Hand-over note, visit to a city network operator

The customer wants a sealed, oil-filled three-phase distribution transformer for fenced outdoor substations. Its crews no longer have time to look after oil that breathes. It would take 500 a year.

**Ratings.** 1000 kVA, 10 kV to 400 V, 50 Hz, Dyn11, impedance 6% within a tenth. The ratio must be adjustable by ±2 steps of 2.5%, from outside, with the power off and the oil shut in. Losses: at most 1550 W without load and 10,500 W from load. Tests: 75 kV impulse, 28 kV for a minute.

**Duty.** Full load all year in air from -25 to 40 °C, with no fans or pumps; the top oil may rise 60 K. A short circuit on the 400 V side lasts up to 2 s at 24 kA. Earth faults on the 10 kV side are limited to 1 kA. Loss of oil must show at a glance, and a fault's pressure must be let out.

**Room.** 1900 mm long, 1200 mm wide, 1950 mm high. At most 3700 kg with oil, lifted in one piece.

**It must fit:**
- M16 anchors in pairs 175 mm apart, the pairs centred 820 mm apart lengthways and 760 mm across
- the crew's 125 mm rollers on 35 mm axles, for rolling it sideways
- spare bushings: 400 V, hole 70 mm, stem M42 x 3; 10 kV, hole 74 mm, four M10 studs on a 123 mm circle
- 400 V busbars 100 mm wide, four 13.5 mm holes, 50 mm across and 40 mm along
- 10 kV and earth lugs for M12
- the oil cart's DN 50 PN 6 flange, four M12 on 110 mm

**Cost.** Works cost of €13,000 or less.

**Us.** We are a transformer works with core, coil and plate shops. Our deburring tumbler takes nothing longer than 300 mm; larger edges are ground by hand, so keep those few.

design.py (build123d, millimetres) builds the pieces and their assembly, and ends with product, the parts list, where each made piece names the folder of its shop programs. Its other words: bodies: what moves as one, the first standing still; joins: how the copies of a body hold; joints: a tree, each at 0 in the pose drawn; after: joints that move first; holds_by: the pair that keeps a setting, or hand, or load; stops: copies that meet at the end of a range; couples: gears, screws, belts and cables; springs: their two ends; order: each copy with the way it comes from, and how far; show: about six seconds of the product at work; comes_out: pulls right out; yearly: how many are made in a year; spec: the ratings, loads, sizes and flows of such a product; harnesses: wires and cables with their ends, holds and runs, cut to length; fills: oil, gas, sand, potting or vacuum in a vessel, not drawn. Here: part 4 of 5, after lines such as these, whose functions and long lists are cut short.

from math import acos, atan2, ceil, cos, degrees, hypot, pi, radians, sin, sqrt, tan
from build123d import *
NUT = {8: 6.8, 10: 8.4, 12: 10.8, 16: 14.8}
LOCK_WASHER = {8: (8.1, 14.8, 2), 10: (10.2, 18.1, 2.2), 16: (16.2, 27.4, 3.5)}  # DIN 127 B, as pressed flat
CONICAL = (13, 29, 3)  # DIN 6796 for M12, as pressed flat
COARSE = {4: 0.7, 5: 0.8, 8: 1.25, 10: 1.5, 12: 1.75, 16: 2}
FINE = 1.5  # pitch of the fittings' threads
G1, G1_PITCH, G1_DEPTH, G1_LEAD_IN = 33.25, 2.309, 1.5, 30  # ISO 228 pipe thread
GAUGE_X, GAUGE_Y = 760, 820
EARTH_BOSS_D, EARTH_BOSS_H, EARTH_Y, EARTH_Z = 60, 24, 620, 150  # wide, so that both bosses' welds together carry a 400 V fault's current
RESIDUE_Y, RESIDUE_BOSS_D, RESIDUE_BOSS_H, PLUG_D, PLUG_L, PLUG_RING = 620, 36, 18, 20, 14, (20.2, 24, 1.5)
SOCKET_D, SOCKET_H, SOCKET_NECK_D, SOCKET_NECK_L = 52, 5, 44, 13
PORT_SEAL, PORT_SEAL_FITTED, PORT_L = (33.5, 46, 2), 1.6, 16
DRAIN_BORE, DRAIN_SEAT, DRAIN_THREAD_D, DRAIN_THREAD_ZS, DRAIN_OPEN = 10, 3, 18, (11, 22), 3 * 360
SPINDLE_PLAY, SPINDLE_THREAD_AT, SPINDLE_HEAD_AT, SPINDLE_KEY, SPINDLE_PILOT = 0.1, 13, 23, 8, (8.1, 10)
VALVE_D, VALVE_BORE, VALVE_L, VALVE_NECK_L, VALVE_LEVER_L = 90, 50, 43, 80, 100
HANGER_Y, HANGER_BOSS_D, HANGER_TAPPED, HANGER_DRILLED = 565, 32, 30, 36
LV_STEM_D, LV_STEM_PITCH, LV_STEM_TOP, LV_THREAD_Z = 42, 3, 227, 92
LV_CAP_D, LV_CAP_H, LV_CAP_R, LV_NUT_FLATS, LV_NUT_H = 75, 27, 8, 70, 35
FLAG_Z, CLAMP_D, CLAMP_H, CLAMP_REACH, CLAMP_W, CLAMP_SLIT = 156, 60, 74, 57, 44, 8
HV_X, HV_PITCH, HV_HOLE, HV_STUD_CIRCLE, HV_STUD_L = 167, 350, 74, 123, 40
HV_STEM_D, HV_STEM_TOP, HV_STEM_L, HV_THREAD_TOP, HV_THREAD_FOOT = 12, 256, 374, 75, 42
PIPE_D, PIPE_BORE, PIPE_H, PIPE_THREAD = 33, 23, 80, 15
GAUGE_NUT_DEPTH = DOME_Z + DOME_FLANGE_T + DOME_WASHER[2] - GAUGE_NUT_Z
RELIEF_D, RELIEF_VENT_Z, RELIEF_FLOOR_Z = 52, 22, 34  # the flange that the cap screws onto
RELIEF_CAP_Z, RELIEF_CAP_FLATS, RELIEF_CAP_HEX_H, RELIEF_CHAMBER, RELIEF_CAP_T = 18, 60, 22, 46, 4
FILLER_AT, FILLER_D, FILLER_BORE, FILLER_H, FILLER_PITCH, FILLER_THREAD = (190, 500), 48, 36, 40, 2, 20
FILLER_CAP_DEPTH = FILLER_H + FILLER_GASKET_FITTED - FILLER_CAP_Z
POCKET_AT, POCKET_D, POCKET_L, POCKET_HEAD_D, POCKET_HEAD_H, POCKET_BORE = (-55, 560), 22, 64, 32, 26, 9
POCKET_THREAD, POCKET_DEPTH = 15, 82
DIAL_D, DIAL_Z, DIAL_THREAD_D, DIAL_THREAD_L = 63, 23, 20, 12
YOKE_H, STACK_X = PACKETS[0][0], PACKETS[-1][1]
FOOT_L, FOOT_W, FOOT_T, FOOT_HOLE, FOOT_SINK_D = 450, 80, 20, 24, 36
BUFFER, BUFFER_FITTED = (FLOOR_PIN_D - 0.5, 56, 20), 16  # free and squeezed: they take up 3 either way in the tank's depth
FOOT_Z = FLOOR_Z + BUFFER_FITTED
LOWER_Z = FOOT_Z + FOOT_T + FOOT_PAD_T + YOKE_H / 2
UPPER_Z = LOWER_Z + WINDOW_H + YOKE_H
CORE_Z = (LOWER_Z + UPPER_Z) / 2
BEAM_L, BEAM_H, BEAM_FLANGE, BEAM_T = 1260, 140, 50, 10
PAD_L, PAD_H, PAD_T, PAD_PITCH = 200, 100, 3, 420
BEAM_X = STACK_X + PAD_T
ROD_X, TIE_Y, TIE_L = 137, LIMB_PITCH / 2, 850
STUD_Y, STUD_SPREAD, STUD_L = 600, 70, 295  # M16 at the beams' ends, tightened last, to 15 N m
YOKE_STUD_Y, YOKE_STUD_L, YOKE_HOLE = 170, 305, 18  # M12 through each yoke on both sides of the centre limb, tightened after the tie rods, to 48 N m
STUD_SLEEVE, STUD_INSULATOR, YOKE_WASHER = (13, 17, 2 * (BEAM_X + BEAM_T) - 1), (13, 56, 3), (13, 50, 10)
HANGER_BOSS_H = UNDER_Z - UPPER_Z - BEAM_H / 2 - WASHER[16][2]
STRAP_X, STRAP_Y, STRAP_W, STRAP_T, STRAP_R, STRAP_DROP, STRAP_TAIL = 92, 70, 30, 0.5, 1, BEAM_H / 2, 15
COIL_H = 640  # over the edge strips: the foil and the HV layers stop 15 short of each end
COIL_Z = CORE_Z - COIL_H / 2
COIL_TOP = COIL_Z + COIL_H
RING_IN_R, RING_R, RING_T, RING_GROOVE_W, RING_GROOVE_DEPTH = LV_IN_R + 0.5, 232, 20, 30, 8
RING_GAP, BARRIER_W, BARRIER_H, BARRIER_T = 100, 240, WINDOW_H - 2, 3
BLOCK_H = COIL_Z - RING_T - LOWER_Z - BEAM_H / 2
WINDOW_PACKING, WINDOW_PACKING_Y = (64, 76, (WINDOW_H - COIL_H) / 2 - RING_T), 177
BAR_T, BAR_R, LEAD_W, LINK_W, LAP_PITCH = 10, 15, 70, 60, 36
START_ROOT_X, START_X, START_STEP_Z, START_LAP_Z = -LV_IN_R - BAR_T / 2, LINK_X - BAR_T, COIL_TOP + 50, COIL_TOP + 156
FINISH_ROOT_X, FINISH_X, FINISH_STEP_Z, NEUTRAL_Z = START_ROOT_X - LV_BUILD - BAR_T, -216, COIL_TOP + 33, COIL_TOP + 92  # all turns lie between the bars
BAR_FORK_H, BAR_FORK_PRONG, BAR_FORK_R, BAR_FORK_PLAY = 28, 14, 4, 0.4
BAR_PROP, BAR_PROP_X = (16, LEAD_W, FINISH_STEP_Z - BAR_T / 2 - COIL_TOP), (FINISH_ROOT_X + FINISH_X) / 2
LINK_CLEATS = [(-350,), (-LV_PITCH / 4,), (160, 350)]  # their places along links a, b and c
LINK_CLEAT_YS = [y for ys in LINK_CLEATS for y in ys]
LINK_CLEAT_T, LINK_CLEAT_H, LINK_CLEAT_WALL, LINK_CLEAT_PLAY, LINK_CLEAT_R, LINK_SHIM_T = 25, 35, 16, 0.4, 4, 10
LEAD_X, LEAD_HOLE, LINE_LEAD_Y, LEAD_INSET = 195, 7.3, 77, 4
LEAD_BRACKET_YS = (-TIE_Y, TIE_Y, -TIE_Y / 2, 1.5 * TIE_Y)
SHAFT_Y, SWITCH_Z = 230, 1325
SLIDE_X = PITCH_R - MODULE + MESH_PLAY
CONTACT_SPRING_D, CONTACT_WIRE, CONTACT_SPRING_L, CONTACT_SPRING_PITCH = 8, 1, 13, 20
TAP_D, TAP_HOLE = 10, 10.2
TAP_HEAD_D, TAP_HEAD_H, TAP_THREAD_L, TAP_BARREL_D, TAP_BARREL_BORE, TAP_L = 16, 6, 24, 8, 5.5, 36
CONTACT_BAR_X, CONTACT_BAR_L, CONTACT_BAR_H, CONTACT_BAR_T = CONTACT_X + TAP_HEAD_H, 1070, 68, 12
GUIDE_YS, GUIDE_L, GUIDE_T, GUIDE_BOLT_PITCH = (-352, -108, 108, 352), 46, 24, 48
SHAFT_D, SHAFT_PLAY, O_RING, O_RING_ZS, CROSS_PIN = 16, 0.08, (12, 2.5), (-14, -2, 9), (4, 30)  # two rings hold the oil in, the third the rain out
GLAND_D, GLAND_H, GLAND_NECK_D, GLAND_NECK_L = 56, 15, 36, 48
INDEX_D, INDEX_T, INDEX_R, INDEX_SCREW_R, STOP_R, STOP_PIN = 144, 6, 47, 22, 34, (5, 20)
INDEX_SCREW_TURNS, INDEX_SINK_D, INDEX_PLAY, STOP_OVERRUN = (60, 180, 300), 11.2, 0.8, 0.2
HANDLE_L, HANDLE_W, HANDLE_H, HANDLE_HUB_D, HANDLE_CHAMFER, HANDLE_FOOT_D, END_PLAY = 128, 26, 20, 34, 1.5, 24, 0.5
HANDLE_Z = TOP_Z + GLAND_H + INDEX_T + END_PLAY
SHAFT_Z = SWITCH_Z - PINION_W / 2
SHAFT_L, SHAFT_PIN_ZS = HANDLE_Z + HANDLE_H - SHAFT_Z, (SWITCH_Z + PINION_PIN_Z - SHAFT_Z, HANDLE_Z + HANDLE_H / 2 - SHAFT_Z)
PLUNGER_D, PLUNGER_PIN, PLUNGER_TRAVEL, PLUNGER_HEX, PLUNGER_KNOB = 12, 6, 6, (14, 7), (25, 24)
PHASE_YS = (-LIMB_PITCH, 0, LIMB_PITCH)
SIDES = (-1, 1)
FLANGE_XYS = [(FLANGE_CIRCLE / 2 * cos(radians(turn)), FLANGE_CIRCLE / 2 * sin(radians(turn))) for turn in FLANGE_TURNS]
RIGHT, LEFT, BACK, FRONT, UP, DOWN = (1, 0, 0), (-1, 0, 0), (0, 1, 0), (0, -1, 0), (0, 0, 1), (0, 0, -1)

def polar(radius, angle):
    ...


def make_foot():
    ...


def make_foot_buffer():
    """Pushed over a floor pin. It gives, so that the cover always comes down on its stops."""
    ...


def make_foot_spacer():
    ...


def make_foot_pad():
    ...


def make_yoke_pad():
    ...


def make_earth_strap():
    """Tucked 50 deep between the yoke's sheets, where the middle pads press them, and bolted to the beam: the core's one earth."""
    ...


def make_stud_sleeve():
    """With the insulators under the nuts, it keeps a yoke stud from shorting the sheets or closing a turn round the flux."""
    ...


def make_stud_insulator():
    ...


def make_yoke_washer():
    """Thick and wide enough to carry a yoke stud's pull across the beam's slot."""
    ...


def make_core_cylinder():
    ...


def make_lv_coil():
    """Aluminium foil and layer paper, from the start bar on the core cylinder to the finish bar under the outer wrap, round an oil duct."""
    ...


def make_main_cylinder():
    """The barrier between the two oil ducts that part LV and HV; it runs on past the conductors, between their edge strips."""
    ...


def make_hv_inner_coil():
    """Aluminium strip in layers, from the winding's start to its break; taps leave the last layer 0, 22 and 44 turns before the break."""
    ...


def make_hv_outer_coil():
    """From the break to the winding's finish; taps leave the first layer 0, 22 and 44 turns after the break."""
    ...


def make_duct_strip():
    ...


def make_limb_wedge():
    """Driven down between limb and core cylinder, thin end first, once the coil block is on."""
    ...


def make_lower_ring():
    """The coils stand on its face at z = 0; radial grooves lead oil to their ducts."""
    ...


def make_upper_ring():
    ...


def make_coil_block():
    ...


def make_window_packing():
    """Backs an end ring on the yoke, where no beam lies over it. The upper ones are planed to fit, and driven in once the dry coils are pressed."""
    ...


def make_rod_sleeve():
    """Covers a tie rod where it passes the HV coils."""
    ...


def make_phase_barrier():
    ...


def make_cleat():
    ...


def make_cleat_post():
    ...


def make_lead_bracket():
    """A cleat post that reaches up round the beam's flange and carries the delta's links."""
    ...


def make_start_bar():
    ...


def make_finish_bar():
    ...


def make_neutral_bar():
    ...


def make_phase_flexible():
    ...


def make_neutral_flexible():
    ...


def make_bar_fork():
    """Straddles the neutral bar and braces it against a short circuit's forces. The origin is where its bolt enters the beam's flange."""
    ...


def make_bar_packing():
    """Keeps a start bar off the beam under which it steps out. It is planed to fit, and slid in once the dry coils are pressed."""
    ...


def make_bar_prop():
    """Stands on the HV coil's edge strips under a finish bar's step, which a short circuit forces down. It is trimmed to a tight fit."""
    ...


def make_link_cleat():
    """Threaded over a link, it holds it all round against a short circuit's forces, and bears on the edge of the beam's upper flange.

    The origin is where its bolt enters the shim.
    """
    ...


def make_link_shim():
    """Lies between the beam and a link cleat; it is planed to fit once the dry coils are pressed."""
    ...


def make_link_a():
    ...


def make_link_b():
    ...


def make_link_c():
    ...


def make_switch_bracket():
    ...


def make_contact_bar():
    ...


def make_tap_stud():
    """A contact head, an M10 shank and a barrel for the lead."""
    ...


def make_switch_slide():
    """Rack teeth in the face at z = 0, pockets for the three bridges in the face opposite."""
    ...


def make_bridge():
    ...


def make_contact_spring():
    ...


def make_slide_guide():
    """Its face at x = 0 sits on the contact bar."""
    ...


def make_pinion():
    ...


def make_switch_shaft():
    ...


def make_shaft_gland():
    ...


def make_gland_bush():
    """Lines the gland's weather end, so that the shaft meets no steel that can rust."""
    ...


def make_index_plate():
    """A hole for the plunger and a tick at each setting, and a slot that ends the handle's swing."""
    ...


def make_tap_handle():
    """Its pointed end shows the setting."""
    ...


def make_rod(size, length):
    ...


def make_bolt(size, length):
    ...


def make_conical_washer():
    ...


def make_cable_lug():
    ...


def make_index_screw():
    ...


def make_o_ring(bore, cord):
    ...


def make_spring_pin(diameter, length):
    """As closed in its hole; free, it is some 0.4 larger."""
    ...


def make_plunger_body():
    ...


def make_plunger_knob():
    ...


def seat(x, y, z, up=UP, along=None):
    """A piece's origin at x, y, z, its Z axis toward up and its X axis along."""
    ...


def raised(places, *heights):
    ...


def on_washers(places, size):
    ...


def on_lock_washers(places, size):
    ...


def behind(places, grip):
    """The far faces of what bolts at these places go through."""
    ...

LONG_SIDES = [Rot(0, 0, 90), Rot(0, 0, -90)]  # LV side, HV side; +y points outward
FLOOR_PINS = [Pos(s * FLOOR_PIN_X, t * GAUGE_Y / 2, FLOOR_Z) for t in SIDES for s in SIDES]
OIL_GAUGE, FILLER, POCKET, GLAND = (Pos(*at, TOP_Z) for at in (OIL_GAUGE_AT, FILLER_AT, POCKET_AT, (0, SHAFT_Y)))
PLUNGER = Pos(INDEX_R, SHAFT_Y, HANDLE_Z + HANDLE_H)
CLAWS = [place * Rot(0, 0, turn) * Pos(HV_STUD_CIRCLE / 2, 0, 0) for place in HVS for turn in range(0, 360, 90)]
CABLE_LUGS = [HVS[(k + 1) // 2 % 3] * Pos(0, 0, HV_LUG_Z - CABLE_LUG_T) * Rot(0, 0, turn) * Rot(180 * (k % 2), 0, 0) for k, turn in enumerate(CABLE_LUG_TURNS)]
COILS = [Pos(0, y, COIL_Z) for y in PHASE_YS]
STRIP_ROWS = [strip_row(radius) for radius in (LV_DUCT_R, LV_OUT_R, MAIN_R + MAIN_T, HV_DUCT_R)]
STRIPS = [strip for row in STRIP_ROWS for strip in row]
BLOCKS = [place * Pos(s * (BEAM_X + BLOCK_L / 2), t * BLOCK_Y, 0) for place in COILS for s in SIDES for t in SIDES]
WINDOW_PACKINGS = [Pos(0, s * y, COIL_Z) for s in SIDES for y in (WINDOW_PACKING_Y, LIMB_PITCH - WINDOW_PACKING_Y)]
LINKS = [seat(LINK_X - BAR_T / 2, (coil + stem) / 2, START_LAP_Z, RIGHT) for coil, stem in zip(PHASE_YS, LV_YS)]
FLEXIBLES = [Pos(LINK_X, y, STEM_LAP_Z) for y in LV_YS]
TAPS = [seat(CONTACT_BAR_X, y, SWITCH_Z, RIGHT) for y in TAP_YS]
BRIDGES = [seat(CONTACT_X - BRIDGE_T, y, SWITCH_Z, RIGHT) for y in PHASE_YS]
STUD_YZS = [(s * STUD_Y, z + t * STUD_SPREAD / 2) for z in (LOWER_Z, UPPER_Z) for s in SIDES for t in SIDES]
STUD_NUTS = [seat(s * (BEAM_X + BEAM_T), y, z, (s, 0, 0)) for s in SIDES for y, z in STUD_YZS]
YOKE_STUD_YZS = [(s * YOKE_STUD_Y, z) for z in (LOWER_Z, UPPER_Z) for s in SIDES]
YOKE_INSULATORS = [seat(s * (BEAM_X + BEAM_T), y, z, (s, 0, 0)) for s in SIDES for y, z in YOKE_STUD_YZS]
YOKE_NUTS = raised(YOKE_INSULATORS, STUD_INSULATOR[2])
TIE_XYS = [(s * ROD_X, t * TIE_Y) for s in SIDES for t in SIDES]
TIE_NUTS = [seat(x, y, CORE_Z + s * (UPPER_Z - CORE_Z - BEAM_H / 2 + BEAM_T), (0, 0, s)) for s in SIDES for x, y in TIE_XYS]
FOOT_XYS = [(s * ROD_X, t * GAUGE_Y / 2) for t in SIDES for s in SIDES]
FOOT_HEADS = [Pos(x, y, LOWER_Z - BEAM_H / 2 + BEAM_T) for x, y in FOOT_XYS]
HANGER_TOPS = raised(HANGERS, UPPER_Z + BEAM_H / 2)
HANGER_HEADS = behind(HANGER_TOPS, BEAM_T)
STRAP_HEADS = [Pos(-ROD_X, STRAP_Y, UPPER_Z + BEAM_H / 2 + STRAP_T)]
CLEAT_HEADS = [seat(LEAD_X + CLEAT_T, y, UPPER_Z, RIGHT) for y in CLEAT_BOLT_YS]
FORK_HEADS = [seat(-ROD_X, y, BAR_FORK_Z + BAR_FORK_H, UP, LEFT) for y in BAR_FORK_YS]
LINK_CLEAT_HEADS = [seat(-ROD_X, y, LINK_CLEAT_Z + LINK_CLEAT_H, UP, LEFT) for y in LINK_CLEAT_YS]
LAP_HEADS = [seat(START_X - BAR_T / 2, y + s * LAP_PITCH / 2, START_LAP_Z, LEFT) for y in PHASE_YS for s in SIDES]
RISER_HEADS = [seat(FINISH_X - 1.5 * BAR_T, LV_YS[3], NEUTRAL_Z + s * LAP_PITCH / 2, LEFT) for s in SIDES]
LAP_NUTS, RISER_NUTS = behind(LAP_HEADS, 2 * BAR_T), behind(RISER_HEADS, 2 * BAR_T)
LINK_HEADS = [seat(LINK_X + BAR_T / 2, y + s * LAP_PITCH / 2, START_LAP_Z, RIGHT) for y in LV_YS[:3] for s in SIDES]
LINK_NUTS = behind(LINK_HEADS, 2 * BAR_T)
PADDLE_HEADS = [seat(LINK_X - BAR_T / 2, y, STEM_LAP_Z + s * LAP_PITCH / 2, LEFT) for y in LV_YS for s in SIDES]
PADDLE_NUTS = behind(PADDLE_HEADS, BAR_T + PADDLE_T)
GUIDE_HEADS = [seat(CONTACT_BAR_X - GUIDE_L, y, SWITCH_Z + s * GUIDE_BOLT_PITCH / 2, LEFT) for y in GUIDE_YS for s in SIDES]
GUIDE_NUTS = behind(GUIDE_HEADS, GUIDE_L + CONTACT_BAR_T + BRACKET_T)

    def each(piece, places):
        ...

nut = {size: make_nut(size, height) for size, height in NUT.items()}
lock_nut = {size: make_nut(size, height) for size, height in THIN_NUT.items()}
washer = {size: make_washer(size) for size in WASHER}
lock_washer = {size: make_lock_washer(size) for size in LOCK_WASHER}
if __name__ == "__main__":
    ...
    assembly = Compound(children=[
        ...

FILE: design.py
        *each(make_yoke_pad(), [turn * seat(k * PAD_PITCH, STACK_X, z, BACK) for z in (LOWER_Z, UPPER_Z) for turn in LONG_SIDES for k in (-1, 0, 1)]),  # Yoke pad
        *each(make_rod(16, STUD_L), [seat(STUD_L / 2, y, z, RIGHT) for y, z in STUD_YZS]),  # Cross stud
        *each(washer[16], STUD_NUTS),  # Stud washer
        *each(nut[16], on_washers(STUD_NUTS, 16)),  # Stud nut
        *each(lock_nut[16], raised(on_washers(STUD_NUTS, 16), NUT[16])),  # Stud lock nut
        *each(make_stud_sleeve(), [seat(-STUD_SLEEVE[2] / 2, y, z, RIGHT) for y, z in YOKE_STUD_YZS]),  # Stud sleeve
        *each(make_rod(12, YOKE_STUD_L), [seat(YOKE_STUD_L / 2, y, z, RIGHT) for y, z in YOKE_STUD_YZS]),  # Yoke stud
        *each(make_stud_insulator(), YOKE_INSULATORS),  # Stud insulator
        *each(make_yoke_washer(), YOKE_NUTS),  # Yoke washer
        *each(nut[12], raised(YOKE_NUTS, YOKE_WASHER[2])),  # Yoke nut
        *each(lock_nut[12], raised(YOKE_NUTS, YOKE_WASHER[2] + NUT[12])),  # Yoke lock nut
        *each(make_rod(16, TIE_L), [Pos(x, y, CORE_Z + TIE_L / 2) for x, y in TIE_XYS]),  # Tie rod
        *each(washer[16], TIE_NUTS),  # Tie washer
        *each(nut[16], on_washers(TIE_NUTS, 16)),  # Tie nut
        *each(lock_nut[16], raised(on_washers(TIE_NUTS, 16), NUT[16])),  # Tie lock nut
        *each(make_foot_buffer(), raised(FLOOR_PINS, (BUFFER_FITTED - BUFFER[2]) / 2)),  # Foot buffer
        *each(make_foot(), [Pos(0, s * GAUGE_Y / 2, FOOT_Z) for s in SIDES]),  # Foot
        *each(make_foot_pad(), [Pos(0, s * GAUGE_Y / 2, FOOT_Z + FOOT_T) for s in SIDES]),  # Foot pad
        *each(make_foot_spacer(), [Pos(x, y, FOOT_Z + FOOT_T) for x, y in FOOT_XYS]),  # Foot spacer
        *each(lock_washer[16], FOOT_HEADS),  # Foot washer
        *each(make_bolt(16, 70), on_lock_washers(FOOT_HEADS, 16)),  # Foot bolt
        *each(washer[16], HANGER_TOPS),  # Hanger shim
        *each(lock_washer[16], HANGER_HEADS),  # Hanger washer
        *each(make_bolt(16, 40), on_lock_washers(HANGER_HEADS, 16)),  # Hanger bolt
        seat(-STRAP_X, STRAP_Y, UPPER_Z + BEAM_H / 2, UP, LEFT) * make_earth_strap(),  # Earth strap-1
        *each(washer[8], STRAP_HEADS),  # Strap washer
        *each(lock_washer[8], on_washers(STRAP_HEADS, 8)),  # Strap lock washer
        *each(make_bolt(8, 16), on_lock_washers(on_washers(STRAP_HEADS, 8), 8)),  # Strap bolt

        *each(make_core_cylinder(), raised(COILS, -RING_T)),  # Core cylinder
        *each(make_lv_coil(), COILS),  # LV coil
        *each(make_main_cylinder(), COILS),  # Main cylinder
        *each(make_hv_inner_coil(), COILS),  # HV inner coil
        *each(make_hv_outer_coil(), COILS),  # HV outer coil
        *each(make_duct_strip(), [coil * strip for coil in COILS for strip in STRIPS]),  # Duct strip
        *each(make_limb_wedge(), [coil * Rot(0, 0, turn) * Pos(STACK_X, 0, 0) for coil in COILS for turn in range(0, 360, 90)]),  # Limb wedge
        *each(make_lower_ring(), COILS),  # Lower ring
        *each(make_upper_ring(), behind(COILS, -COIL_H)),  # Upper ring
        *each(make_coil_block(), raised(BLOCKS, -RING_T - BLOCK_H, COIL_H + RING_T)),  # Coil block
        *each(make_window_packing(), raised(WINDOW_PACKINGS, -RING_T - WINDOW_PACKING[2], COIL_H + RING_T)),  # Window packing
        *each(make_rod_sleeve(), [Pos(x, y, LOWER_Z + BEAM_H / 2) for x, y in TIE_XYS]),  # Rod sleeve
        *each(make_phase_barrier(), [seat(0, s * TIE_Y - BARRIER_T / 2, CORE_Z, BACK) for s in SIDES]),  # Phase barrier
        *each(make_cleat_post(), [seat(BEAM_X + BEAM_T, s * STUD_Y, UPPER_Z, RIGHT) for s in SIDES]),  # Cleat post
        *each(make_lead_bracket(), [Pos(BEAM_X + BEAM_T, y, UPPER_Z) for y in LEAD_BRACKET_YS]),  # Lead bracket
        *each(make_cable_lug(), CABLE_LUGS),  # Cable lug

        *each(make_cleat(), [seat(LEAD_X, 0, UPPER_Z, way) for way in (LEFT, RIGHT)]),  # Cleat
        *each(washer[8], CLEAT_HEADS),  # Cleat washer
        *each(lock_washer[8], on_washers(CLEAT_HEADS, 8)),  # Cleat lock washer
        *each(make_bolt(8, 110), on_lock_washers(on_washers(CLEAT_HEADS, 8), 8)),  # Cleat bolt

        *each(make_start_bar(), [Pos(START_ROOT_X, y, COIL_Z) for y in PHASE_YS]),  # Start bar
        *each(make_finish_bar(), [Pos(FINISH_ROOT_X, y, COIL_Z) for y in PHASE_YS]),  # Finish bar
        seat(FINISH_X - 1.5 * BAR_T, 0, NEUTRAL_Z, RIGHT) * make_neutral_bar(),  # Neutral bar-1
        FLEXIBLES[3] * make_neutral_flexible(),  # Neutral flexible-1
        *each(make_bar_packing(), [Pos(-BEAM_X - BEAM_FLANGE / 2, y, START_STEP_Z + BAR_T / 2) for y in PHASE_YS]),  # Bar packing
        *each(make_bar_prop(), [Pos(BAR_PROP_X, y, COIL_TOP) for y in PHASE_YS]),  # Bar prop
        *each(make_bar_fork(), raised(FORK_HEADS, -BAR_FORK_H)),  # Bar fork
        *each(washer[8], FORK_HEADS),  # Fork washer
        *each(lock_washer[8], on_washers(FORK_HEADS, 8)),  # Fork lock washer
        *each(make_bolt(8, 40), on_lock_washers(on_washers(FORK_HEADS, 8), 8)),  # Fork bolt
        LINKS[0] * make_link_a(),  # Link a-1
        LINKS[1] * make_link_b(),  # Link b-1
        LINKS[2] * make_link_c(),  # Link c-1
        *each(make_link_cleat(), raised(LINK_CLEAT_HEADS, -LINK_CLEAT_H)),  # Link cleat
        *each(make_link_shim(), raised(LINK_CLEAT_HEADS, -LINK_CLEAT_H - LINK_SHIM_T)),  # Link shim
        *each(washer[10], LINK_CLEAT_HEADS),  # Link cleat washer
        *each(lock_washer[10], on_washers(LINK_CLEAT_HEADS, 10)),  # Link cleat lock washer
        *each(make_bolt(10, 65), on_lock_washers(on_washers(LINK_CLEAT_HEADS, 10), 10)),  # Link cleat bolt
        *each(make_phase_flexible(), FLEXIBLES[:3]),  # Phase flexible
        *each(make_bolt(12, 40), on_washers(LINK_HEADS, 12)),  # Link bolt
        *each(washer[12], LINK_HEADS),  # Link washer
        *each(make_conical_washer(), LINK_NUTS),  # Link conical washer
        *each(nut[12], raised(LINK_NUTS, CONICAL[2])),  # Link nut
        *each(make_bolt(12, 40), on_washers(LAP_HEADS, 12)),  # Lap bolt
        *each(washer[12], LAP_HEADS),  # Lap washer
        *each(make_conical_washer(), LAP_NUTS),  # Lap conical washer
        *each(nut[12], raised(LAP_NUTS, CONICAL[2])),  # Lap nut
        *each(make_bolt(12, 40), on_washers(RISER_HEADS, 12)),  # Riser bolt
        *each(washer[12], RISER_HEADS),  # Riser washer
        *each(make_conical_washer(), RISER_NUTS),  # Riser conical washer
        *each(nut[12], raised(RISER_NUTS, CONICAL[2])),  # Riser nut
        *each(make_bolt(12, 70), on_washers(PADDLE_HEADS, 12)),  # Paddle bolt
        *each(washer[12], PADDLE_HEADS),  # Paddle washer
        *each(make_conical_washer(), PADDLE_NUTS),  # Paddle conical washer
        *each(nut[12], raised(PADDLE_NUTS, CONICAL[2])),  # Paddle nut

        *each(make_switch_bracket(), [seat(CONTACT_BAR_X + CONTACT_BAR_T, y, SWITCH_Z, RIGHT) for y in GUIDE_YS]),  # Switch bracket
        seat(CONTACT_BAR_X, 0, SWITCH_Z, RIGHT) * make_contact_bar(),  # Contact bar-1
        *each(make_tap_stud(), TAPS),  # Tap stud
        *each(lock_washer[10], raised(TAPS, CONTACT_BAR_T)),  # Tap washer
        *each(nut[10], on_lock_washers(raised(TAPS, CONTACT_BAR_T), 10)),  # Tap nut
        seat(SLIDE_X, 0, SWITCH_Z, RIGHT) * make_switch_slide(),  # Switch slide-1
        *each(make_bridge(), BRIDGES),  # Bridge
        *each(make_contact_spring(), [place * Pos(s * CONTACT_SPRING_PITCH / 2, 0, -CONTACT_SPRING_L) for place in BRIDGES for s in SIDES]),  # Contact spring
        *each(make_slide_guide(), [seat(CONTACT_BAR_X, y, SWITCH_Z, FRONT) for y in GUIDE_YS]),  # Slide guide
        *each(lock_washer[8], on_washers(GUIDE_HEADS, 8)),  # Guide lock washer
        *each(make_bolt(8, 80), on_lock_washers(on_washers(GUIDE_HEADS, 8), 8)),  # Guide bolt
        *each(washer[8], GUIDE_HEADS + GUIDE_NUTS),  # Guide washer
        *each(nut[8], on_washers(GUIDE_NUTS, 8)),  # Guide nut
        GLAND * make_shaft_gland(),  # Shaft gland-1
        GLAND * Pos(0, 0, GLAND_H) * make_gland_bush(),  # Gland bush-1
        GLAND * Pos(0, 0, GLAND_H) * make_index_plate(),  # Index plate-1
        *each(make_index_screw(), [GLAND * Pos(*polar(INDEX_SCREW_R, turn), GLAND_H + INDEX_T) for turn in INDEX_SCREW_TURNS]),  # Index screw
        Pos(0, SHAFT_Y, SHAFT_Z) * make_switch_shaft(),  # Switch shaft-1
        *each(make_o_ring(*O_RING), raised([GLAND], *O_RING_ZS)),  # O ring
        Pos(0, SHAFT_Y, SWITCH_Z) * make_pinion(),  # Pinion-1
        Pos(0, SHAFT_Y, HANDLE_Z) * make_tap_handle(),  # Tap handle-1
        *each(make_spring_pin(*CROSS_PIN), [seat(0, SHAFT_Y + CROSS_PIN[1] / 2, SHAFT_Z + z, BACK) for z in SHAFT_PIN_ZS]),  # Cross pin
        seat(STOP_R, SHAFT_Y, HANDLE_Z - 5, DOWN, BACK) * make_spring_pin(*STOP_PIN),  # Stop pin-1
        PLUNGER * make_plunger_body(),  # Plunger body-1
        PLUNGER * make_plunger_knob(),  # Plunger knob-1
    ])


# The product's pieces

GREY = "#b7bfc7 paint"


def made(material, finish, *names):
    return {name: {"folder": name.lower().replace(" ", "_"), "material": material, "finish": finish} for name in names}


def bought(standard, *names, **more):
    return {name: {"bought": standard, **more} for name in names}


def lock_washers(size, grams, *names):
    sizes = " x ".join(str(value) for value in LOCK_WASHER[size])
    return bought(f"spring lock washer M{size}, DIN 127 B, {sizes}", *names, material="zinc steel", finish="zinc steel", grams=grams)


def thread(male, diameter, pitch, start, end, at=(0, 0)):
    return {"male": male, "d": diameter, "pitch": pitch, "from": [*at, start], "to": [*at, end]}


INDEX_PLUNGER = "index plunger M12x1.5, pin 6, travel 6, no rest position"
BUTTERFLY_VALVE = "lug butterfly valve DN 50 PN 6, NBR seat, with a latching lever"
PIECES = {
    **made("mild steel S235", GREY, "Skid channel", "Roller plate", "Trough", "Trough end", "Wing strip", "Side rod", "End rod", "Neck side", "Neck end",
           "Frame side", "Frame end", "Side stop", "End stop", "Gusset", "Lashing ear", "Floor pin", "Earth boss", "Residue boss", "Plate holder", "Port socket",
           "Hanger boss", "Filler neck", "Thermometer pocket", "Gauge pipe", "Switch bracket", "Shaft gland", "Side wall", "End wall",
           "Side belt", "End belt", "Skid rib", "Cradle", "Side doubler", "End doubler", "HV seat", "Valve pipe", "Valve flange", "Blank flange"),
    **made("structural steel S355", GREY, "Cover", "Lifting lug"),
    **made("mild steel S235", "steel", "Wing stay"),
    **made("steel DC01", GREY, "Wing sheet"),
    **made("mild steel S235", "#8f3b24 paint", "Lower beam", "Upper beam", "Foot", "Foot spacer", "Yoke washer"),
    **made("stainless steel 304", GREY, "LV plate"),
    **made("stainless steel 304", "stainless steel", "Switch shaft", "Index plate", "Drain spindle", "Relief spring"),
    **made("spring steel", "spring steel", "Contact spring"),
    **made("grain-oriented electrical steel", "steel", "Lower yoke", "Upper yoke", "Outer limb", "Centre limb"),
    **made("aluminium winding", "#c9a266 paper", "LV coil", "HV inner coil", "HV outer coil"),
    **made("insulation winding", "#a9783f paper", "Core cylinder", "Main cylinder", "Rod sleeve", "Stud sleeve"),
    **made("aluminium 1350", "aluminium", "Start bar", "Finish bar", "Neutral bar"),
    **made("aluminium 5052-H32", "aluminium", "Rating plate"),
    **made("aluminium 6061-T6", "aluminium", "Claw", "Tap handle", "Float rod"),
    **made("mild steel S235", "zinc steel", "Clamp ring"),
    **made("copper ETP", "copper", "LV stem"),
    **made("copper ETP", "tin", "Link a", "Link b", "Link c", "Earth strap", "Bond strap"),
    **made("laminated busbar copper", "tin", "Phase flexible", "Neutral flexible"),
    **made("copper ETP", "silver", "Bridge"),
    **made("brass C360", "silver", "Tap stud"),
    **made("brass C360", "brass", "LV cap", "LV nut", "HV stem", "Filler cap", "Gauge nut", "Relief body", "Relief disc", "Relief cap", "Gland bush"),
    **made("brass C360", "nickel", "HV cap", "Drain body"),
    **made("brass C260", "brass", "Float guide"),
    **made("brass CW617N", "brass", "Flag"),
    **made("porcelain", "#3f1719 glaze", "LV porcelain", "LV inner porcelain"),
    **made("porcelain", "#e8e0d3 glaze", "HV porcelain"),
    **made("rubber NBR", "black rubber", "Cover gasket", "Port seal", "Filler gasket", "LV gasket", "LV packing", "HV gasket", "Dome gasket", "Relief seal",
           "Valve gasket", "Foot buffer"),
    **made("pressboard", "#b98d55 paper", "Collar packing", "Yoke pad", "Foot pad", "Stud insulator", "Phase barrier"),
    **made("aramid paper", "#4a4036 paper", "LV cap washer", "HV cap washer"),
    **made("vulcanised fibre", "#8a3a2a paper", "Dome washer"),
    **made("laminated pressboard", "#b98d55 paper", "Duct strip", "Lower ring", "Upper ring", "Window packing", "Bar packing", "Link shim"),
    **made("densified wood", "beech", "Coil block", "Limb wedge", "Cleat", "Cleat post", "Lead bracket", "Bar fork", "Bar prop", "Link cleat"),
    **made("phenolic laminate", "#7a4a22 plastic", "Contact bar", "Switch slide", "Slide guide", "Pinion"),
    **made("bakelite", "#4a2a18 plastic", "Stem bush"),
    **made("foam", "black foam", "Float"),  # rigid closed-cell NBR, which takes up no oil
    **made("PA6", "#c0281e plastic", "Marker"),
    **made("borosilicate glass 3.3", "clear", "Gauge dome"),
    **bought("ISO4017 M8x16", "Strap bolt"), **bought("ISO4017 M8x40", "Fork bolt"), **bought("ISO4017 M8x80", "Guide bolt"), **bought("ISO4017 M8x110", "Cleat bolt"),
    **bought("ISO4017 M10x60", "Flag bolt"), **bought("ISO4017 M12x25", "Earth bolt"), **bought("ISO4017 M12x30", "Valve bolt"), **bought("ISO4017 M12x50", "Bond bolt"),
    **bought("ISO4017 M12x40", "Cover bolt", "Lap bolt", "Link bolt", "Riser bolt"), **bought("ISO4017 M12x70", "Paddle bolt"),
    **bought("ISO4017 M10x65", "Link cleat bolt"), **bought("ISO4017 M16x40", "Hanger bolt"), **bought("ISO4017 M16x70", "Foot bolt"),
    **bought("ISO4032 M8", "Guide nut"), **bought("ISO4032 M10", "Flag nut", "Ring nut", "Tap nut"),
    **bought("ISO4032 M12", "Cover nut", "Bond nut", "Lap nut", "Link nut", "Riser nut", "Paddle nut", "Yoke nut"), **bought("ISO4032 M16", "Stud nut", "Tie nut"),
    **bought("ISO4035 M12", "Yoke lock nut"), **bought("ISO4035 M16", "Stud lock nut", "Tie lock nut"),
    **bought("ISO7089 M8", "Strap washer", "Fork washer", "Cleat washer", "Guide washer"), **bought("ISO7089 M10", "Flag washer", "Ring washer", "Link cleat washer"),
    **bought("ISO7089 M12", "Earth washer", "Valve washer", "Cover washer", "Bond washer", "Lap washer", "Link washer", "Riser washer", "Paddle washer"),
    **bought("ISO7089 M16", "Stud washer", "Tie washer", "Hanger shim"),
    **lock_washers(8, 1.6, "Strap lock washer", "Fork lock washer", "Cleat lock washer", "Guide lock washer"),
    **lock_washers(10, 2.5, "Tap washer", "Link cleat lock washer"), **lock_washers(16, 9, "Foot washer", "Hanger washer"),
    **bought("conical spring washer DIN 6796 for M12, 13 x 29 x 3", "Lap conical washer", "Link conical washer", "Riser conical washer", "Paddle conical washer",
             "Lug conical washer", material="spring steel", finish="blackened steel", grams=12),
    **bought("ISO4032 M12", "Stem nut", material="brass", finish="nickel"), **bought("ISO7089 M12", "Stem washer", "Lug washer", material="brass", finish="nickel"),
    **bought(f"weld stud ISO 13918 PD M10 x {HV_STUD_L}, stainless A2-70", "Ring stud", material="stainless steel 304", finish="stainless steel", grams=21),
    **bought(f"ROD M16x{STUD_L}", "Cross stud"), **bought(f"ROD M12x{YOKE_STUD_L}", "Yoke stud"), **bought(f"ROD M16x{TIE_L}", "Tie rod"),
    **bought("ISO7045 M4x6", "Plate screw"), **bought("ISO10642 M5x12", "Index screw", material="stainless steel 304", finish="stainless steel"),
    **bought("ORING 12x2.5", "O ring"), **bought("ORING 17x2", "Spindle O ring"), **bought("ORING 41x8", "LV seal"), **bought("ORING 11x5", "HV seal"),
    **bought("bore circlip DIN 472 20 x 1, groove 21 x 1.1", "Spindle circlip", material="stainless steel 420", finish="stainless steel", grams=0.87, flexible=True),
    **bought("slotted spring pin ISO 8752 4 x 30, heavy duty, 11.24 kN", "Cross pin", material="stainless steel 420", finish="stainless steel", grams=1.8),
    **bought("slotted spring pin ISO 8752 5 x 20, heavy duty", "Stop pin", material="stainless steel 420", finish="stainless steel", grams=1.8),
    **bought("flat sealing ring DIN 7603 20 x 24 x 1.5, copper, for M20", "Plug ring", material="copper, annealed", finish="copper", grams=1.8),
    **bought("screw plug DIN908 M20x1.5, steel, hexagon socket 10", "Residue plug", material="mild steel S235", finish="zinc steel", grams=42),
    **bought("bimetal dial thermometer 63, 0 to 120 C, back entry M20x1.5, stem 8 x 80", "Thermometer", material="stainless steel 304", finish="stainless steel", grams=150),
    **bought("cable lug DIN 46235, 16 mm2, hole 13", "Cable lug", material="copper", finish="tin", grams=12),
    **bought(INDEX_PLUNGER, "Plunger body", material="zinc steel", finish="zinc steel", grams=16),
    **bought(INDEX_PLUNGER, "Plunger knob", material="steel pin, blackened, with a pa6 knob", finish="black", grams=16),
    **bought(BUTTERFLY_VALVE, "Valve body", material="ductile iron", finish=GREY, grams=2000),
    **bought(BUTTERFLY_VALVE, "Valve disc", material="stainless steel 304", finish="stainless steel", grams=370),
}
THREADS = {
    "Earth boss": [thread(False, 12, COARSE[12], EARTH_BOSS_H, 0)],
    "Residue boss": [thread(False, PLUG_D, FINE, RESIDUE_BOSS_H, 0)],
    "Hanger boss": [thread(False, 16, COARSE[16], HANGER_BOSS_H, HANGER_BOSS_H - HANGER_TAPPED)],
    "Thermometer pocket": [thread(False, DIAL_THREAD_D, FINE, POCKET_HEAD_H, POCKET_HEAD_H - POCKET_THREAD)],
    "Port socket": [thread(False, G1, G1_PITCH, SOCKET_H, -SOCKET_NECK_L)],
    "Drain body": [thread(True, G1, G1_PITCH, -PORT_L, 0), thread(False, DRAIN_THREAD_D, FINE, *reversed(DRAIN_THREAD_ZS))],
    "Drain spindle": [thread(True, DRAIN_THREAD_D, FINE, SPINDLE_THREAD_AT, SPINDLE_HEAD_AT)],
    "Relief body": [thread(True, G1, G1_PITCH, -PORT_L, 0), thread(True, RELIEF_D, FINE, RELIEF_FLOOR_Z, RELIEF_VENT_Z)],
    "Relief cap": [thread(False, RELIEF_D, FINE, 0, RELIEF_FLOOR_Z - RELIEF_CAP_Z)],
    "Filler neck": [thread(True, FILLER_D, FILLER_PITCH, FILLER_H, FILLER_H - FILLER_THREAD)],
    "Filler cap": [thread(False, FILLER_D, FILLER_PITCH, 0, FILLER_CAP_DEPTH)],
    "Gauge pipe": [thread(True, PIPE_D, FINE, PIPE_H, PIPE_H - PIPE_THREAD)],
    "Gauge nut": [thread(False, PIPE_D, FINE, 0, GAUGE_NUT_DEPTH)],
    "LV stem": [thread(True, LV_STEM_D, LV_STEM_PITCH, LV_STEM_TOP, LV_THREAD_Z)],
    "LV nut": [thread(False, LV_STEM_D, LV_STEM_PITCH, 0, LV_NUT_H)],
    "Flag": [thread(False, LV_STEM_D, LV_STEM_PITCH, 0, CLAMP_H)],
    "HV stem": [thread(True, HV_STEM_D, COARSE[12], 0, -HV_THREAD_TOP), thread(True, HV_STEM_D, COARSE[12], -HV_STEM_L, HV_THREAD_FOOT - HV_STEM_L)],
    "Tap stud": [thread(True, TAP_D, COARSE[TAP_D], TAP_THREAD_L, CONTACT_BAR_T - 3)],
    "Ring stud": [thread(True, 10, COARSE[10], -HV_STUD_L, -10)],
    "Residue plug": [thread(True, PLUG_D, FINE, -2, -PLUG_L)],
    "Thermometer": [thread(True, DIAL_THREAD_D, FINE, 0, -DIAL_THREAD_L)],
    "Plunger body": [thread(True, PLUNGER_D, FINE, -1, -HANDLE_H)],
    "Valve body": [thread(False, 12, COARSE[12], -VALVE_L / 2, VALVE_L / 2, at) for at in FLANGE_XYS],
}


def copies(name, last, first=1):
    return [f"{name}-{k}" for k in range(first, last + 1)]


def joined(how, names, to):
    """Shares the copies out evenly, in turn, among those that they are joined to."""
    return [[name, to[k * len(to) // len(names)], how] for k, name in enumerate(names)]


def strips(phase, row):
    """The duct strips in one row of a coil block; the rows count from the inside."""
    before = (phase - 1) * len(STRIPS) + sum(map(len, STRIP_ROWS[:row]))
    return copies("Duct strip", before + len(STRIP_ROWS[row]), before + 1)


PHASES = (1, 2, 3)
DUCT_WALLS = [["LV coil"], ["LV coil", "Main cylinder"], ["Main cylinder", "HV inner coil"], ["HV inner coil", "HV outer coil"]]
ON_TROUGH = [*copies("Skid channel", 4), *copies("Trough end", 2), *copies("Side wall", 2), *copies("Floor pin", 4), *copies("Earth boss", 2), "Residue boss-1", "Port socket-1",
             *copies("Side belt", 2), *copies("End belt", 2), *copies("Skid rib", 8), *copies("Cradle", 2), "Valve pipe-1"]
ON_COVER = ["LV plate-1", *copies("HV seat", 3), *copies("Lifting lug", 4), "Port socket-2", "Filler neck-1", "Thermometer pocket-1", "Gauge pipe-1", "Shaft gland-1"]
UNDER_COVER = [*copies("Hanger boss", 4), *copies("Switch bracket", 4)]
JOINS = [
    # MAG seams, oil-tight round the tank; the ring studs are shot on by drawn arc
    *joined("weld", copies("Roller plate", 8), ["Skid channel-1", "Skid channel-3"]),
    *joined("weld", copies("Roller plate", 8), ["Skid channel-2", "Skid channel-4"]),
    *joined("weld", ON_TROUGH, ["Trough-1"]),
    *joined("weld", copies("Skid rib", 8), copies("Skid channel", 4) * 2),
    *joined("weld", copies("Skid rib", 8), copies("Side belt", 2)),
    *joined("weld", copies("Cradle", 2) * 2, copies("Side belt", 2)),
    *joined("weld", copies("End belt", 2), copies("Trough end", 2)),
    ["Valve flange-1", "Valve pipe-1", "weld"],
    *joined("weld", copies("Trough end", 2), copies("End wall", 2)),
    *joined("weld", copies("Wing sheet", 4), copies("End wall", 2)),
    *joined("weld", copies("Wing sheet", 4), copies("Side wall", 2) * 2),
    *joined("weld", copies("Wing strip", 8), copies("Wing sheet", 4) * 2),
    *joined("weld", copies("Wing strip", 8), copies("End wall", 2) * 2),
    *joined("weld", copies("Side rod", 4), copies("Side wall", 2)),
    *joined("weld", copies("Side rod", 4) * 2, copies("Wing sheet", 4)),
    *joined("weld", copies("End rod", 4), copies("End wall", 2)),
    *joined("weld", copies("Neck side", 2), copies("Side wall", 2)),
    *joined("weld", copies("Neck end", 2), copies("End wall", 2)),
    *joined("weld", copies("Neck side", 2) * 2, copies("Neck end", 2)),
    *joined("weld", copies("Frame side", 2), copies("Neck side", 2)),
    *joined("weld", copies("Frame end", 2), copies("Neck end", 2)),
    *joined("weld", copies("Frame side", 2) * 2, copies("Frame end", 2)),
    *joined("weld", copies("Side doubler", 2) * 2, copies("Neck side", 2) + copies("Frame side", 2)),
    *joined("weld", copies("End doubler", 2) * 2, copies("Neck end", 2) + copies("Frame end", 2)),
    *joined("weld", copies("Side doubler", 2) * 2, copies("End doubler", 2)),
    *joined("weld", copies("Side stop", 2), copies("Frame side", 2)),
    *joined("weld", copies("End stop", 2), copies("Frame end", 2)),
    *joined("weld", copies("Gusset", 3) * 2, ["Neck side-1", "Frame side-1"]),
    *joined("weld", copies("Gusset", 5, 4) * 2, ["Neck side-2", "Frame side-2"]),
    ["Plate holder-1", "Neck side-2", "weld"],
    *joined("weld", copies("Lashing ear", 4), copies("Neck end", 2)),
    *joined("weld", ON_COVER + UNDER_COVER, ["Cover-1"]),
    *joined("weld", copies("Ring stud", len(CLAWS)), copies("HV seat", 3)),
    *joined("weld", copies("Wing stay", 4), copies("End wall", 2)),
    *joined("weld", copies("Wing stay", 4), copies("Wing sheet", 4)),
    # The lead bars are cold pressure welded to the foil's ends, with no heat and no seam
    *[join for name in ("Start bar", "Finish bar") for join in joined("weld", copies(name, 3), copies("LV coil", 3))],
    # The star point is TIG welded
    *joined("weld", copies("Finish bar", 3), ["Neutral bar-1"]),
    # Limbs and yokes are interleaved and held by the yoke clamps; the only glue is epoxy on the sheets' edges
    *joined("glue", [*copies("Outer limb", 2), "Centre limb-1"] * 2, ["Lower yoke-1", "Upper yoke-1"]),
    # Heat-set patches on the layer paper bond each coil block; strips, pads and blocks are glued on
    *joined("glue", copies("Core cylinder", 3), copies("LV coil", 3)),
    *[join for k in PHASES for row, walls in enumerate(DUCT_WALLS) for wall in walls for join in joined("glue", strips(k, row), [f"{wall}-{k}"])],
    *joined("glue", copies("Limb wedge", 12), copies("Core cylinder", 3)),
    *joined("glue", copies("Coil block", 24), copies("Lower ring", 3) + copies("Upper ring", 3)),
    *joined("glue", copies("Window packing", 8), [f"{name}-{k}" for name in ("Lower ring", "Upper ring") for k in (2, 1, 2, 3)]),
    *joined("glue", copies("Yoke pad", 12), copies("Lower beam", 2) + copies("Upper beam", 2)),
    *joined("glue", copies("Foot pad", 2), copies("Foot", 2)),
    *joined("glue", copies("Phase barrier", 2), ["Lower ring-2"]),
    *joined("glue", copies("Bar packing", 3), ["Upper beam-1"]),
    *joined("glue", copies("Bar prop", 3), copies("HV inner coil", 3)),
    *joined("glue", ["Float-1", "Marker-1"], ["Float rod-1"]),
    *joined("glue", copies("LV cap washer", 4), copies("LV cap", 4)),
    *joined("glue", copies("HV cap washer", 3), copies("HV cap", 3)),
    ["Relief seal-1", "Relief disc-1", "glue"],
    ["Filler gasket-1", "Filler cap-1", "glue"],
    *joined("rests", copies("Rod sleeve", 4), copies("Lower beam", 2)),
    *joined("clamp", copies("Flag", 4), copies("LV stem", 4)),
    *joined("press", copies("Cross pin", 2), ["Switch shaft-1"]),
    ["Stop pin-1", "Tap handle-1", "press"],
    ["Gland bush-1", "Shaft gland-1", "press"],
]


# Order of assembly

def put(names, way=None, travel=0, aside=None, reach=150):
    """The copies come from that way; where it is shut in, they reach its start from aside."""
    step = {"put": [names] if isinstance(names, str) else names}
    if aside:
        return {**step, "path": [[v * travel for v in way], [v * reach for v in aside]]}
    return {**step, "from": way, "travel": travel} if way else step


def wound(name):
    return {**put(name), "in_place": "wound"}


def group(name, *steps):
    return {"group": name, "steps": list(steps)}


def nutted(name, last, first, way, travel=30, *aside):
    return [put(copies(f"{name} {part}", last, first), way, travel, *aside) for part in ("washer", "nut")]


def locked(name, last, first, way, travel=35, *aside):
    return [*nutted(name, last, first, way, travel, *aside), put(copies(f"{name} lock nut", last, first), way, travel - NUT[16], *aside)]


def bolted(name, count, way, length, *runs, conical=False, under=("washer",)):
    """Washers and bolts from one side, then washers and nuts from the other, in runs of (count, aside, reach)."""
    back, first = [-v for v in way], 1
    washer, before = (f"{name} conical washer", 0) if conical else (f"{name} washer", count)
    steps = [*[put(copies(f"{name} {part}", count), way, 60) for part in under], put(copies(f"{name} bolt", count), way, length + 20)]
    for many, *aside in runs or [(count,)]:
        last = first + many - 1
        steps += [put(copies(washer, before + last, before + first), back, 21, *aside), put(copies(f"{name} nut", last, first), back, 16, *aside)]
        first += many
    return steps


def lapped(name, count, sidestep):
    """Bolts from the LV side; spring washers and nuts come down behind the bars and round the bolts' tips."""
    def round_tip(part, travel):
        return {"put": copies(f"{name} {part}", count), "path": [[travel, 0, 0], sidestep, [-travel, 0, 0], [0, 0, 300]]}

    return [put(copies(f"{name} washer", count), LEFT, 60), put(copies(f"{name} bolt", count), LEFT, 60), round_tip("conical washer", 21), round_tip("nut", 16)]


def link(k):
    """A link with its cleats and its flexible."""
    cleats = [f"Link cleat-{LINK_CLEAT_YS.index(y) + 1}" for y in LINK_CLEATS[k - 1]]
    return group(f"link {k}", put(f"Link {'abc'[k - 1]}-1"), put(cleats, BACK, 400), put(f"Phase flexible-{k}", LEFT, 20),
                 *[put(copies(f"Link {part}", 2 * k, 2 * k - 1), way, 60) for part, way in (("washer", RIGHT), ("bolt", RIGHT), ("conical washer", LEFT), ("nut", LEFT))])


def bar_forks(last, inward):
    """Two forks come down over the neutral bar beside their places, clear of the yoke studs, and slide along it."""
    return [{"put": copies("Bar fork", last, last - 1), "path": [[0, 20 * inward, 0], [0, 0, 60], [-150, 0, 0]]},
            *[put(copies(f"Fork {part}", last, last - 1), UP, 65, (-1, inward / 2, 0)) for part in ("washer", "lock washer", "bolt")]]


def yoke_studs(last):
    steps = [put(copies(name, last, last - 1), RIGHT, 320) for name in ("Stud sleeve", "Yoke stud")]
    for k, way in ((last, LEFT), (last + len(YOKE_STUD_YZS), RIGHT)):
        steps += [put(copies("Stud insulator", k, k - 1), way, 40), *locked("Yoke", k, k - 1, way)]
    return steps


def skid(k):
    return group(f"skid {k}", put(f"Skid channel-{2 * k - 1}"), put(copies("Roller plate", 4 * k, 4 * k - 3), BACK, 20), put(f"Skid channel-{2 * k}", BACK, 20))


def side_panel(k):
    return group(f"side panel {k}", put(f"Side wall-{k}"), put(f"Side rod-{2 * k - 1}", DOWN, 20), put(f"Side rod-{2 * k}", UP, 20))


def end_panel(k, inward):
    return group(f"end panel {k}", put(f"End wall-{k}"), put(f"End rod-{2 * k - 1}", DOWN, 20), put(f"End rod-{2 * k}", UP, 20),
                 put(copies("Wing strip", 2 * k, 2 * k - 1) + copies("Wing strip", 2 * k + 4, 2 * k + 3) + copies("Wing stay", 2 * k, 2 * k - 1), inward, 20),
                 put(f"Wing sheet-{2 * k - 1}", LEFT, 300), put(f"Wing sheet-{2 * k}", RIGHT, 300))


def coil_block(k):
    """The lead bars, and the duct strips inside a coil, are wound in with it and not slid in afterwards"""
    return group(f"coil {k}", put(f"Core cylinder-{k}"), wound(f"LV coil-{k}"), put(f"Finish bar-{k}", UP, 700), put(f"Start bar-{k}", UP, 800),
                 put(strips(k, 0) + strips(k, 1), DOWN, 700), wound(f"Main cylinder-{k}"), put(strips(k, 2), DOWN, 700),
                 wound(f"HV inner coil-{k}"), put(strips(k, 3), DOWN, 700), wound(f"HV outer coil-{k}"))


def hv_bushing(k):
    return group(f"HV bushing {k}", put(f"HV porcelain-{k}"), put(f"Clamp ring-{k}", DOWN, 110),
                 *[put(f"Claw-{4 * k - 3 + n}", way, 40) for n, way in enumerate((RIGHT, BACK, LEFT, FRONT))],
                 put(f"Stem bush-{k}", DOWN, 20), put(f"HV stem-{k}", DOWN, 350), put(f"Stem nut-{k}", DOWN, 40),
                 *[put(f"HV {part}-{k}", UP, 90) for part in ("seal", "cap washer", "cap")], put(f"Stem nut-{k + 3}", UP, 80))


TANK = group(
    "tank", put("Trough-1"), put("Trough end-1", FRONT, 20), put("Trough end-2", BACK, 20), put(copies("Floor pin", 4), UP, 200), put(copies("End belt", 2), UP, 30),
    put(["Port socket-1", "Earth boss-1"], LEFT, 30), put("Earth boss-2", RIGHT, 30), put("Residue boss-1", DOWN, 30),
    put("Valve pipe-1", RIGHT, 30), put("Valve flange-1", RIGHT, 30),
    skid(1), put("@skid 1", DOWN, 80), skid(2), put("@skid 2", DOWN, 80),
    side_panel(1), put("@side panel 1", LEFT, 50), side_panel(2), put("@side panel 2", RIGHT, 50),
    end_panel(1, BACK), put("@end panel 1", FRONT, 50), end_panel(2, FRONT), put("@end panel 2", BACK, 50),
    put(copies("Cradle", 2), DOWN, 250), put(copies("Skid rib", 4), LEFT, 300), put(copies("Skid rib", 8, 5), RIGHT, 300),
    put("Side belt-1", LEFT, 300), put("Side belt-2", RIGHT, 300),
    group("neck", put("End doubler-1"), put(copies("Side doubler", 2), BACK, 20), put("End doubler-2", BACK, 20),
          put("Neck side-1", LEFT, 20), put("Neck side-2", RIGHT, 20), put("Neck end-1", FRONT, 20), put("Neck end-2", BACK, 20), put("Plate holder-1", RIGHT, 20),
          put("Frame end-1", FRONT, 20), put("Frame end-2", BACK, 20), put("Frame side-1", LEFT, 20), put("Frame side-2", RIGHT, 20),
          put(copies("Side stop", 2), UP, 20), put(copies("End stop", 2), UP, 20), put(copies("Gusset", 5) + copies("Lashing ear", 4), DOWN, 100)),
    put("@neck", UP, 50))
# The core is stacked lying down and then stood up, and its upper yoke is laid in a few sheets at a time
ACTIVE_PART = group(
    "active part", put("Lower yoke-1"), put([*copies("Outer limb", 2), "Centre limb-1"], UP, 250),
    put(copies("Yoke pad", 3), LEFT, 20), put(copies("Yoke pad", 6, 4), RIGHT, 20), put("Lower beam-1", LEFT, 20), put("Lower beam-2", RIGHT, 20),
    *yoke_studs(2), put(copies("Cross stud", 4), RIGHT, 320), *locked("Stud", 4, 1, LEFT), *locked("Stud", 12, 9, RIGHT),
    put(copies("Foot pad", 2) + copies("Foot spacer", 4), DOWN, 50), put(copies("Foot", 2), DOWN, 20),
    *[put([f"Foot {part}-{k}", f"Foot {part}-{k + 2}"], UP, 70, way) for k, way in ((1, LEFT), (2, RIGHT)) for part in ("washer", "bolt")],
    put(copies("Coil block", 12) + copies("Window packing", 4), UP, 50), put(copies("Lower ring", 3), UP, 950),
    *[step for k in PHASES for step in (coil_block(k), put(f"@coil {k}", UP, 950))],
    put(copies("Limb wedge", 12), UP, 900), put(copies("Upper ring", 3), UP, 260), put(copies("Phase barrier", 2), UP, 950),
    put(copies("Coil block", 24, 13), UP, 200), put("Upper yoke-1", UP, 250),
    put(copies("Yoke pad", 12, 7), UP, 160), put(copies("Tie rod", 4), UP, 1000), put(copies("Rod sleeve", 4), UP, 1000), put(copies("Upper beam", 2), UP, 200),
    put("Earth strap-1", UP, 140), put("Strap washer-1", UP, 10), put("Strap lock washer-1", UP, 10), put("Strap bolt-1", UP, 20),
    *yoke_studs(4), put(copies("Cross stud", 8, 5), RIGHT, 320), *locked("Stud", 8, 5, LEFT), *locked("Stud", 16, 13, RIGHT),
    *locked("Tie", 2, 1, DOWN, 32, LEFT), *locked("Tie", 4, 3, DOWN, 32, RIGHT), *locked("Tie", 6, 5, UP, 32, LEFT), *locked("Tie", 8, 7, UP, 32, RIGHT),
    put("Neutral bar-1", LEFT, 100),
    *bar_forks(2, 1), *bar_forks(4, -1),
    *[step for k in PHASES for step in (link(k), put(f"@link {k}", UP, 250))], *lapped("Lap", len(LAP_HEADS), [0, 0, 22]),
    put("Neutral flexible-1", UP, 300), *lapped("Riser", len(RISER_HEADS), [0, -70, 0]))
SWITCH = group(
    "switch", put("Switch slide-1"), put(copies("Slide guide", 2), FRONT, 420), put(copies("Slide guide", 4, 3), BACK, 420),
    put(copies("Contact spring", 6), RIGHT, 30), put(copies("Bridge", 3), RIGHT, 20),
    group("contacts", put("Contact bar-1"), put(copies("Tap stud", len(TAPS)), LEFT, 40), *nutted("Tap", len(TAPS), 1, RIGHT)), put("@contacts", RIGHT, 20))
COVER = group(
    "cover", put("Cover-1"), put(ON_COVER, UP, 90), put(copies("Ring stud", len(CLAWS)), UP, 50), put(UNDER_COVER, DOWN, 30),
    SWITCH, put("@switch", DOWN, 120), *bolted("Guide", len(GUIDE_HEADS), LEFT, 80, under=("washer", "lock washer")),
    put("Gland bush-1", UP, 20), put("Index plate-1", UP, 20), put(copies("Index screw", 3), UP, 20), put("Pinion-1", DOWN, 80),
    group("handle", put("Switch shaft-1"), put("O ring-1", UP, 60), put("O ring-2", UP, 50), put("O ring-3", UP, 40), put("Tap handle-1", UP, 30), put("Cross pin-2", BACK, 40),
          put("Stop pin-1", DOWN, 20), put(["Plunger body-1", "Plunger knob-1"], UP, 30)),
    put("@handle", UP, 130), put("Cross pin-1", BACK, 40),
    put(copies("LV gasket", 4), UP, 20), put(copies("LV porcelain", 4), UP, 40), put(copies("LV packing", 4), DOWN, 30), put(copies("LV inner porcelain", 4), DOWN, 30),
    put(copies("Collar packing", 4), DOWN, 20), put(copies("LV stem", 4), DOWN, 300), *[put(copies(name, 4), UP, 180) for name in ("LV seal", "LV cap washer", "LV cap", "LV nut")],
    put(copies("HV gasket", 3), UP, 50), *[step for k in PHASES for step in (hv_bushing(k), put(f"@HV bushing {k}", UP, 170))],
    *[put(copies(f"Ring {part}", len(CLAWS))[n::4], UP, 16, way, 200) for n, way in enumerate((RIGHT, (1, 0.8, 0), (-0.6, -0.6, 1), (1, -0.8, 0))) for part in ("washer", "nut")])
# What is fitted to the dry coils and the upper beams' last height
AFTER_DRYING = [
    put(copies("Bar prop", 3), LEFT, 100),
    put(copies("Window packing", 8, 5), LEFT, 300), {"put": copies("Bar packing", 3), "path": [[0, 60, 0], [0, 0, -15], [-200, 0, 0]]},
    put("Link shim-1", FRONT, 30, LEFT, 250), put(copies("Link shim", len(LINK_CLEAT_YS), 2), BACK, 30, LEFT, 250),
    *[{"put": copies(f"Link cleat {part}", len(LINK_CLEAT_YS)), "path": [[0, 0, 66], [-250, 0, 0]]} for part in ("washer", "lock washer", "bolt")]]

# Tank and cover are painted once welded. The hung active part is oven dried; then the upper beams' studs are slackened, the tie rods
# and the studs tightened again, and the hangers shimmed to the tank's depth.
# The oil goes in under vacuum, and the filler is shut at 40 C. These are no steps here
ORDER = [
    TANK, put("@tank"),
    put("Port seal-1", LEFT, 20), put("Drain body-1", LEFT, 30), put("Plug ring-1", DOWN, 10), put("Residue plug-1", DOWN, 20),
    group("spindle", put("Drain spindle-1"), put("Spindle O ring-1", LEFT, 15)), put("@spindle", LEFT, 40), put("Spindle circlip-1", LEFT, 10),
    *[put(f"Earth {part}-{k}", way, 30) for k, way in ((1, LEFT), (2, RIGHT)) for part in ("washer", "bolt")],
    *[put(names, RIGHT, 170) for names in ("Valve gasket-1", ["Valve body-1", "Valve disc-1"])],
    *[put(copies(f"Valve {part}", k + 1, k), LEFT, 38, way, 850) for k, way in ((1, BACK), (3, FRONT)) for part in ("washer", "bolt")],
    *[put(names, RIGHT, 170) for names in ("Valve gasket-2", "Blank flange-1", copies("Valve washer", 8, 5), copies("Valve bolt", 8, 5))],
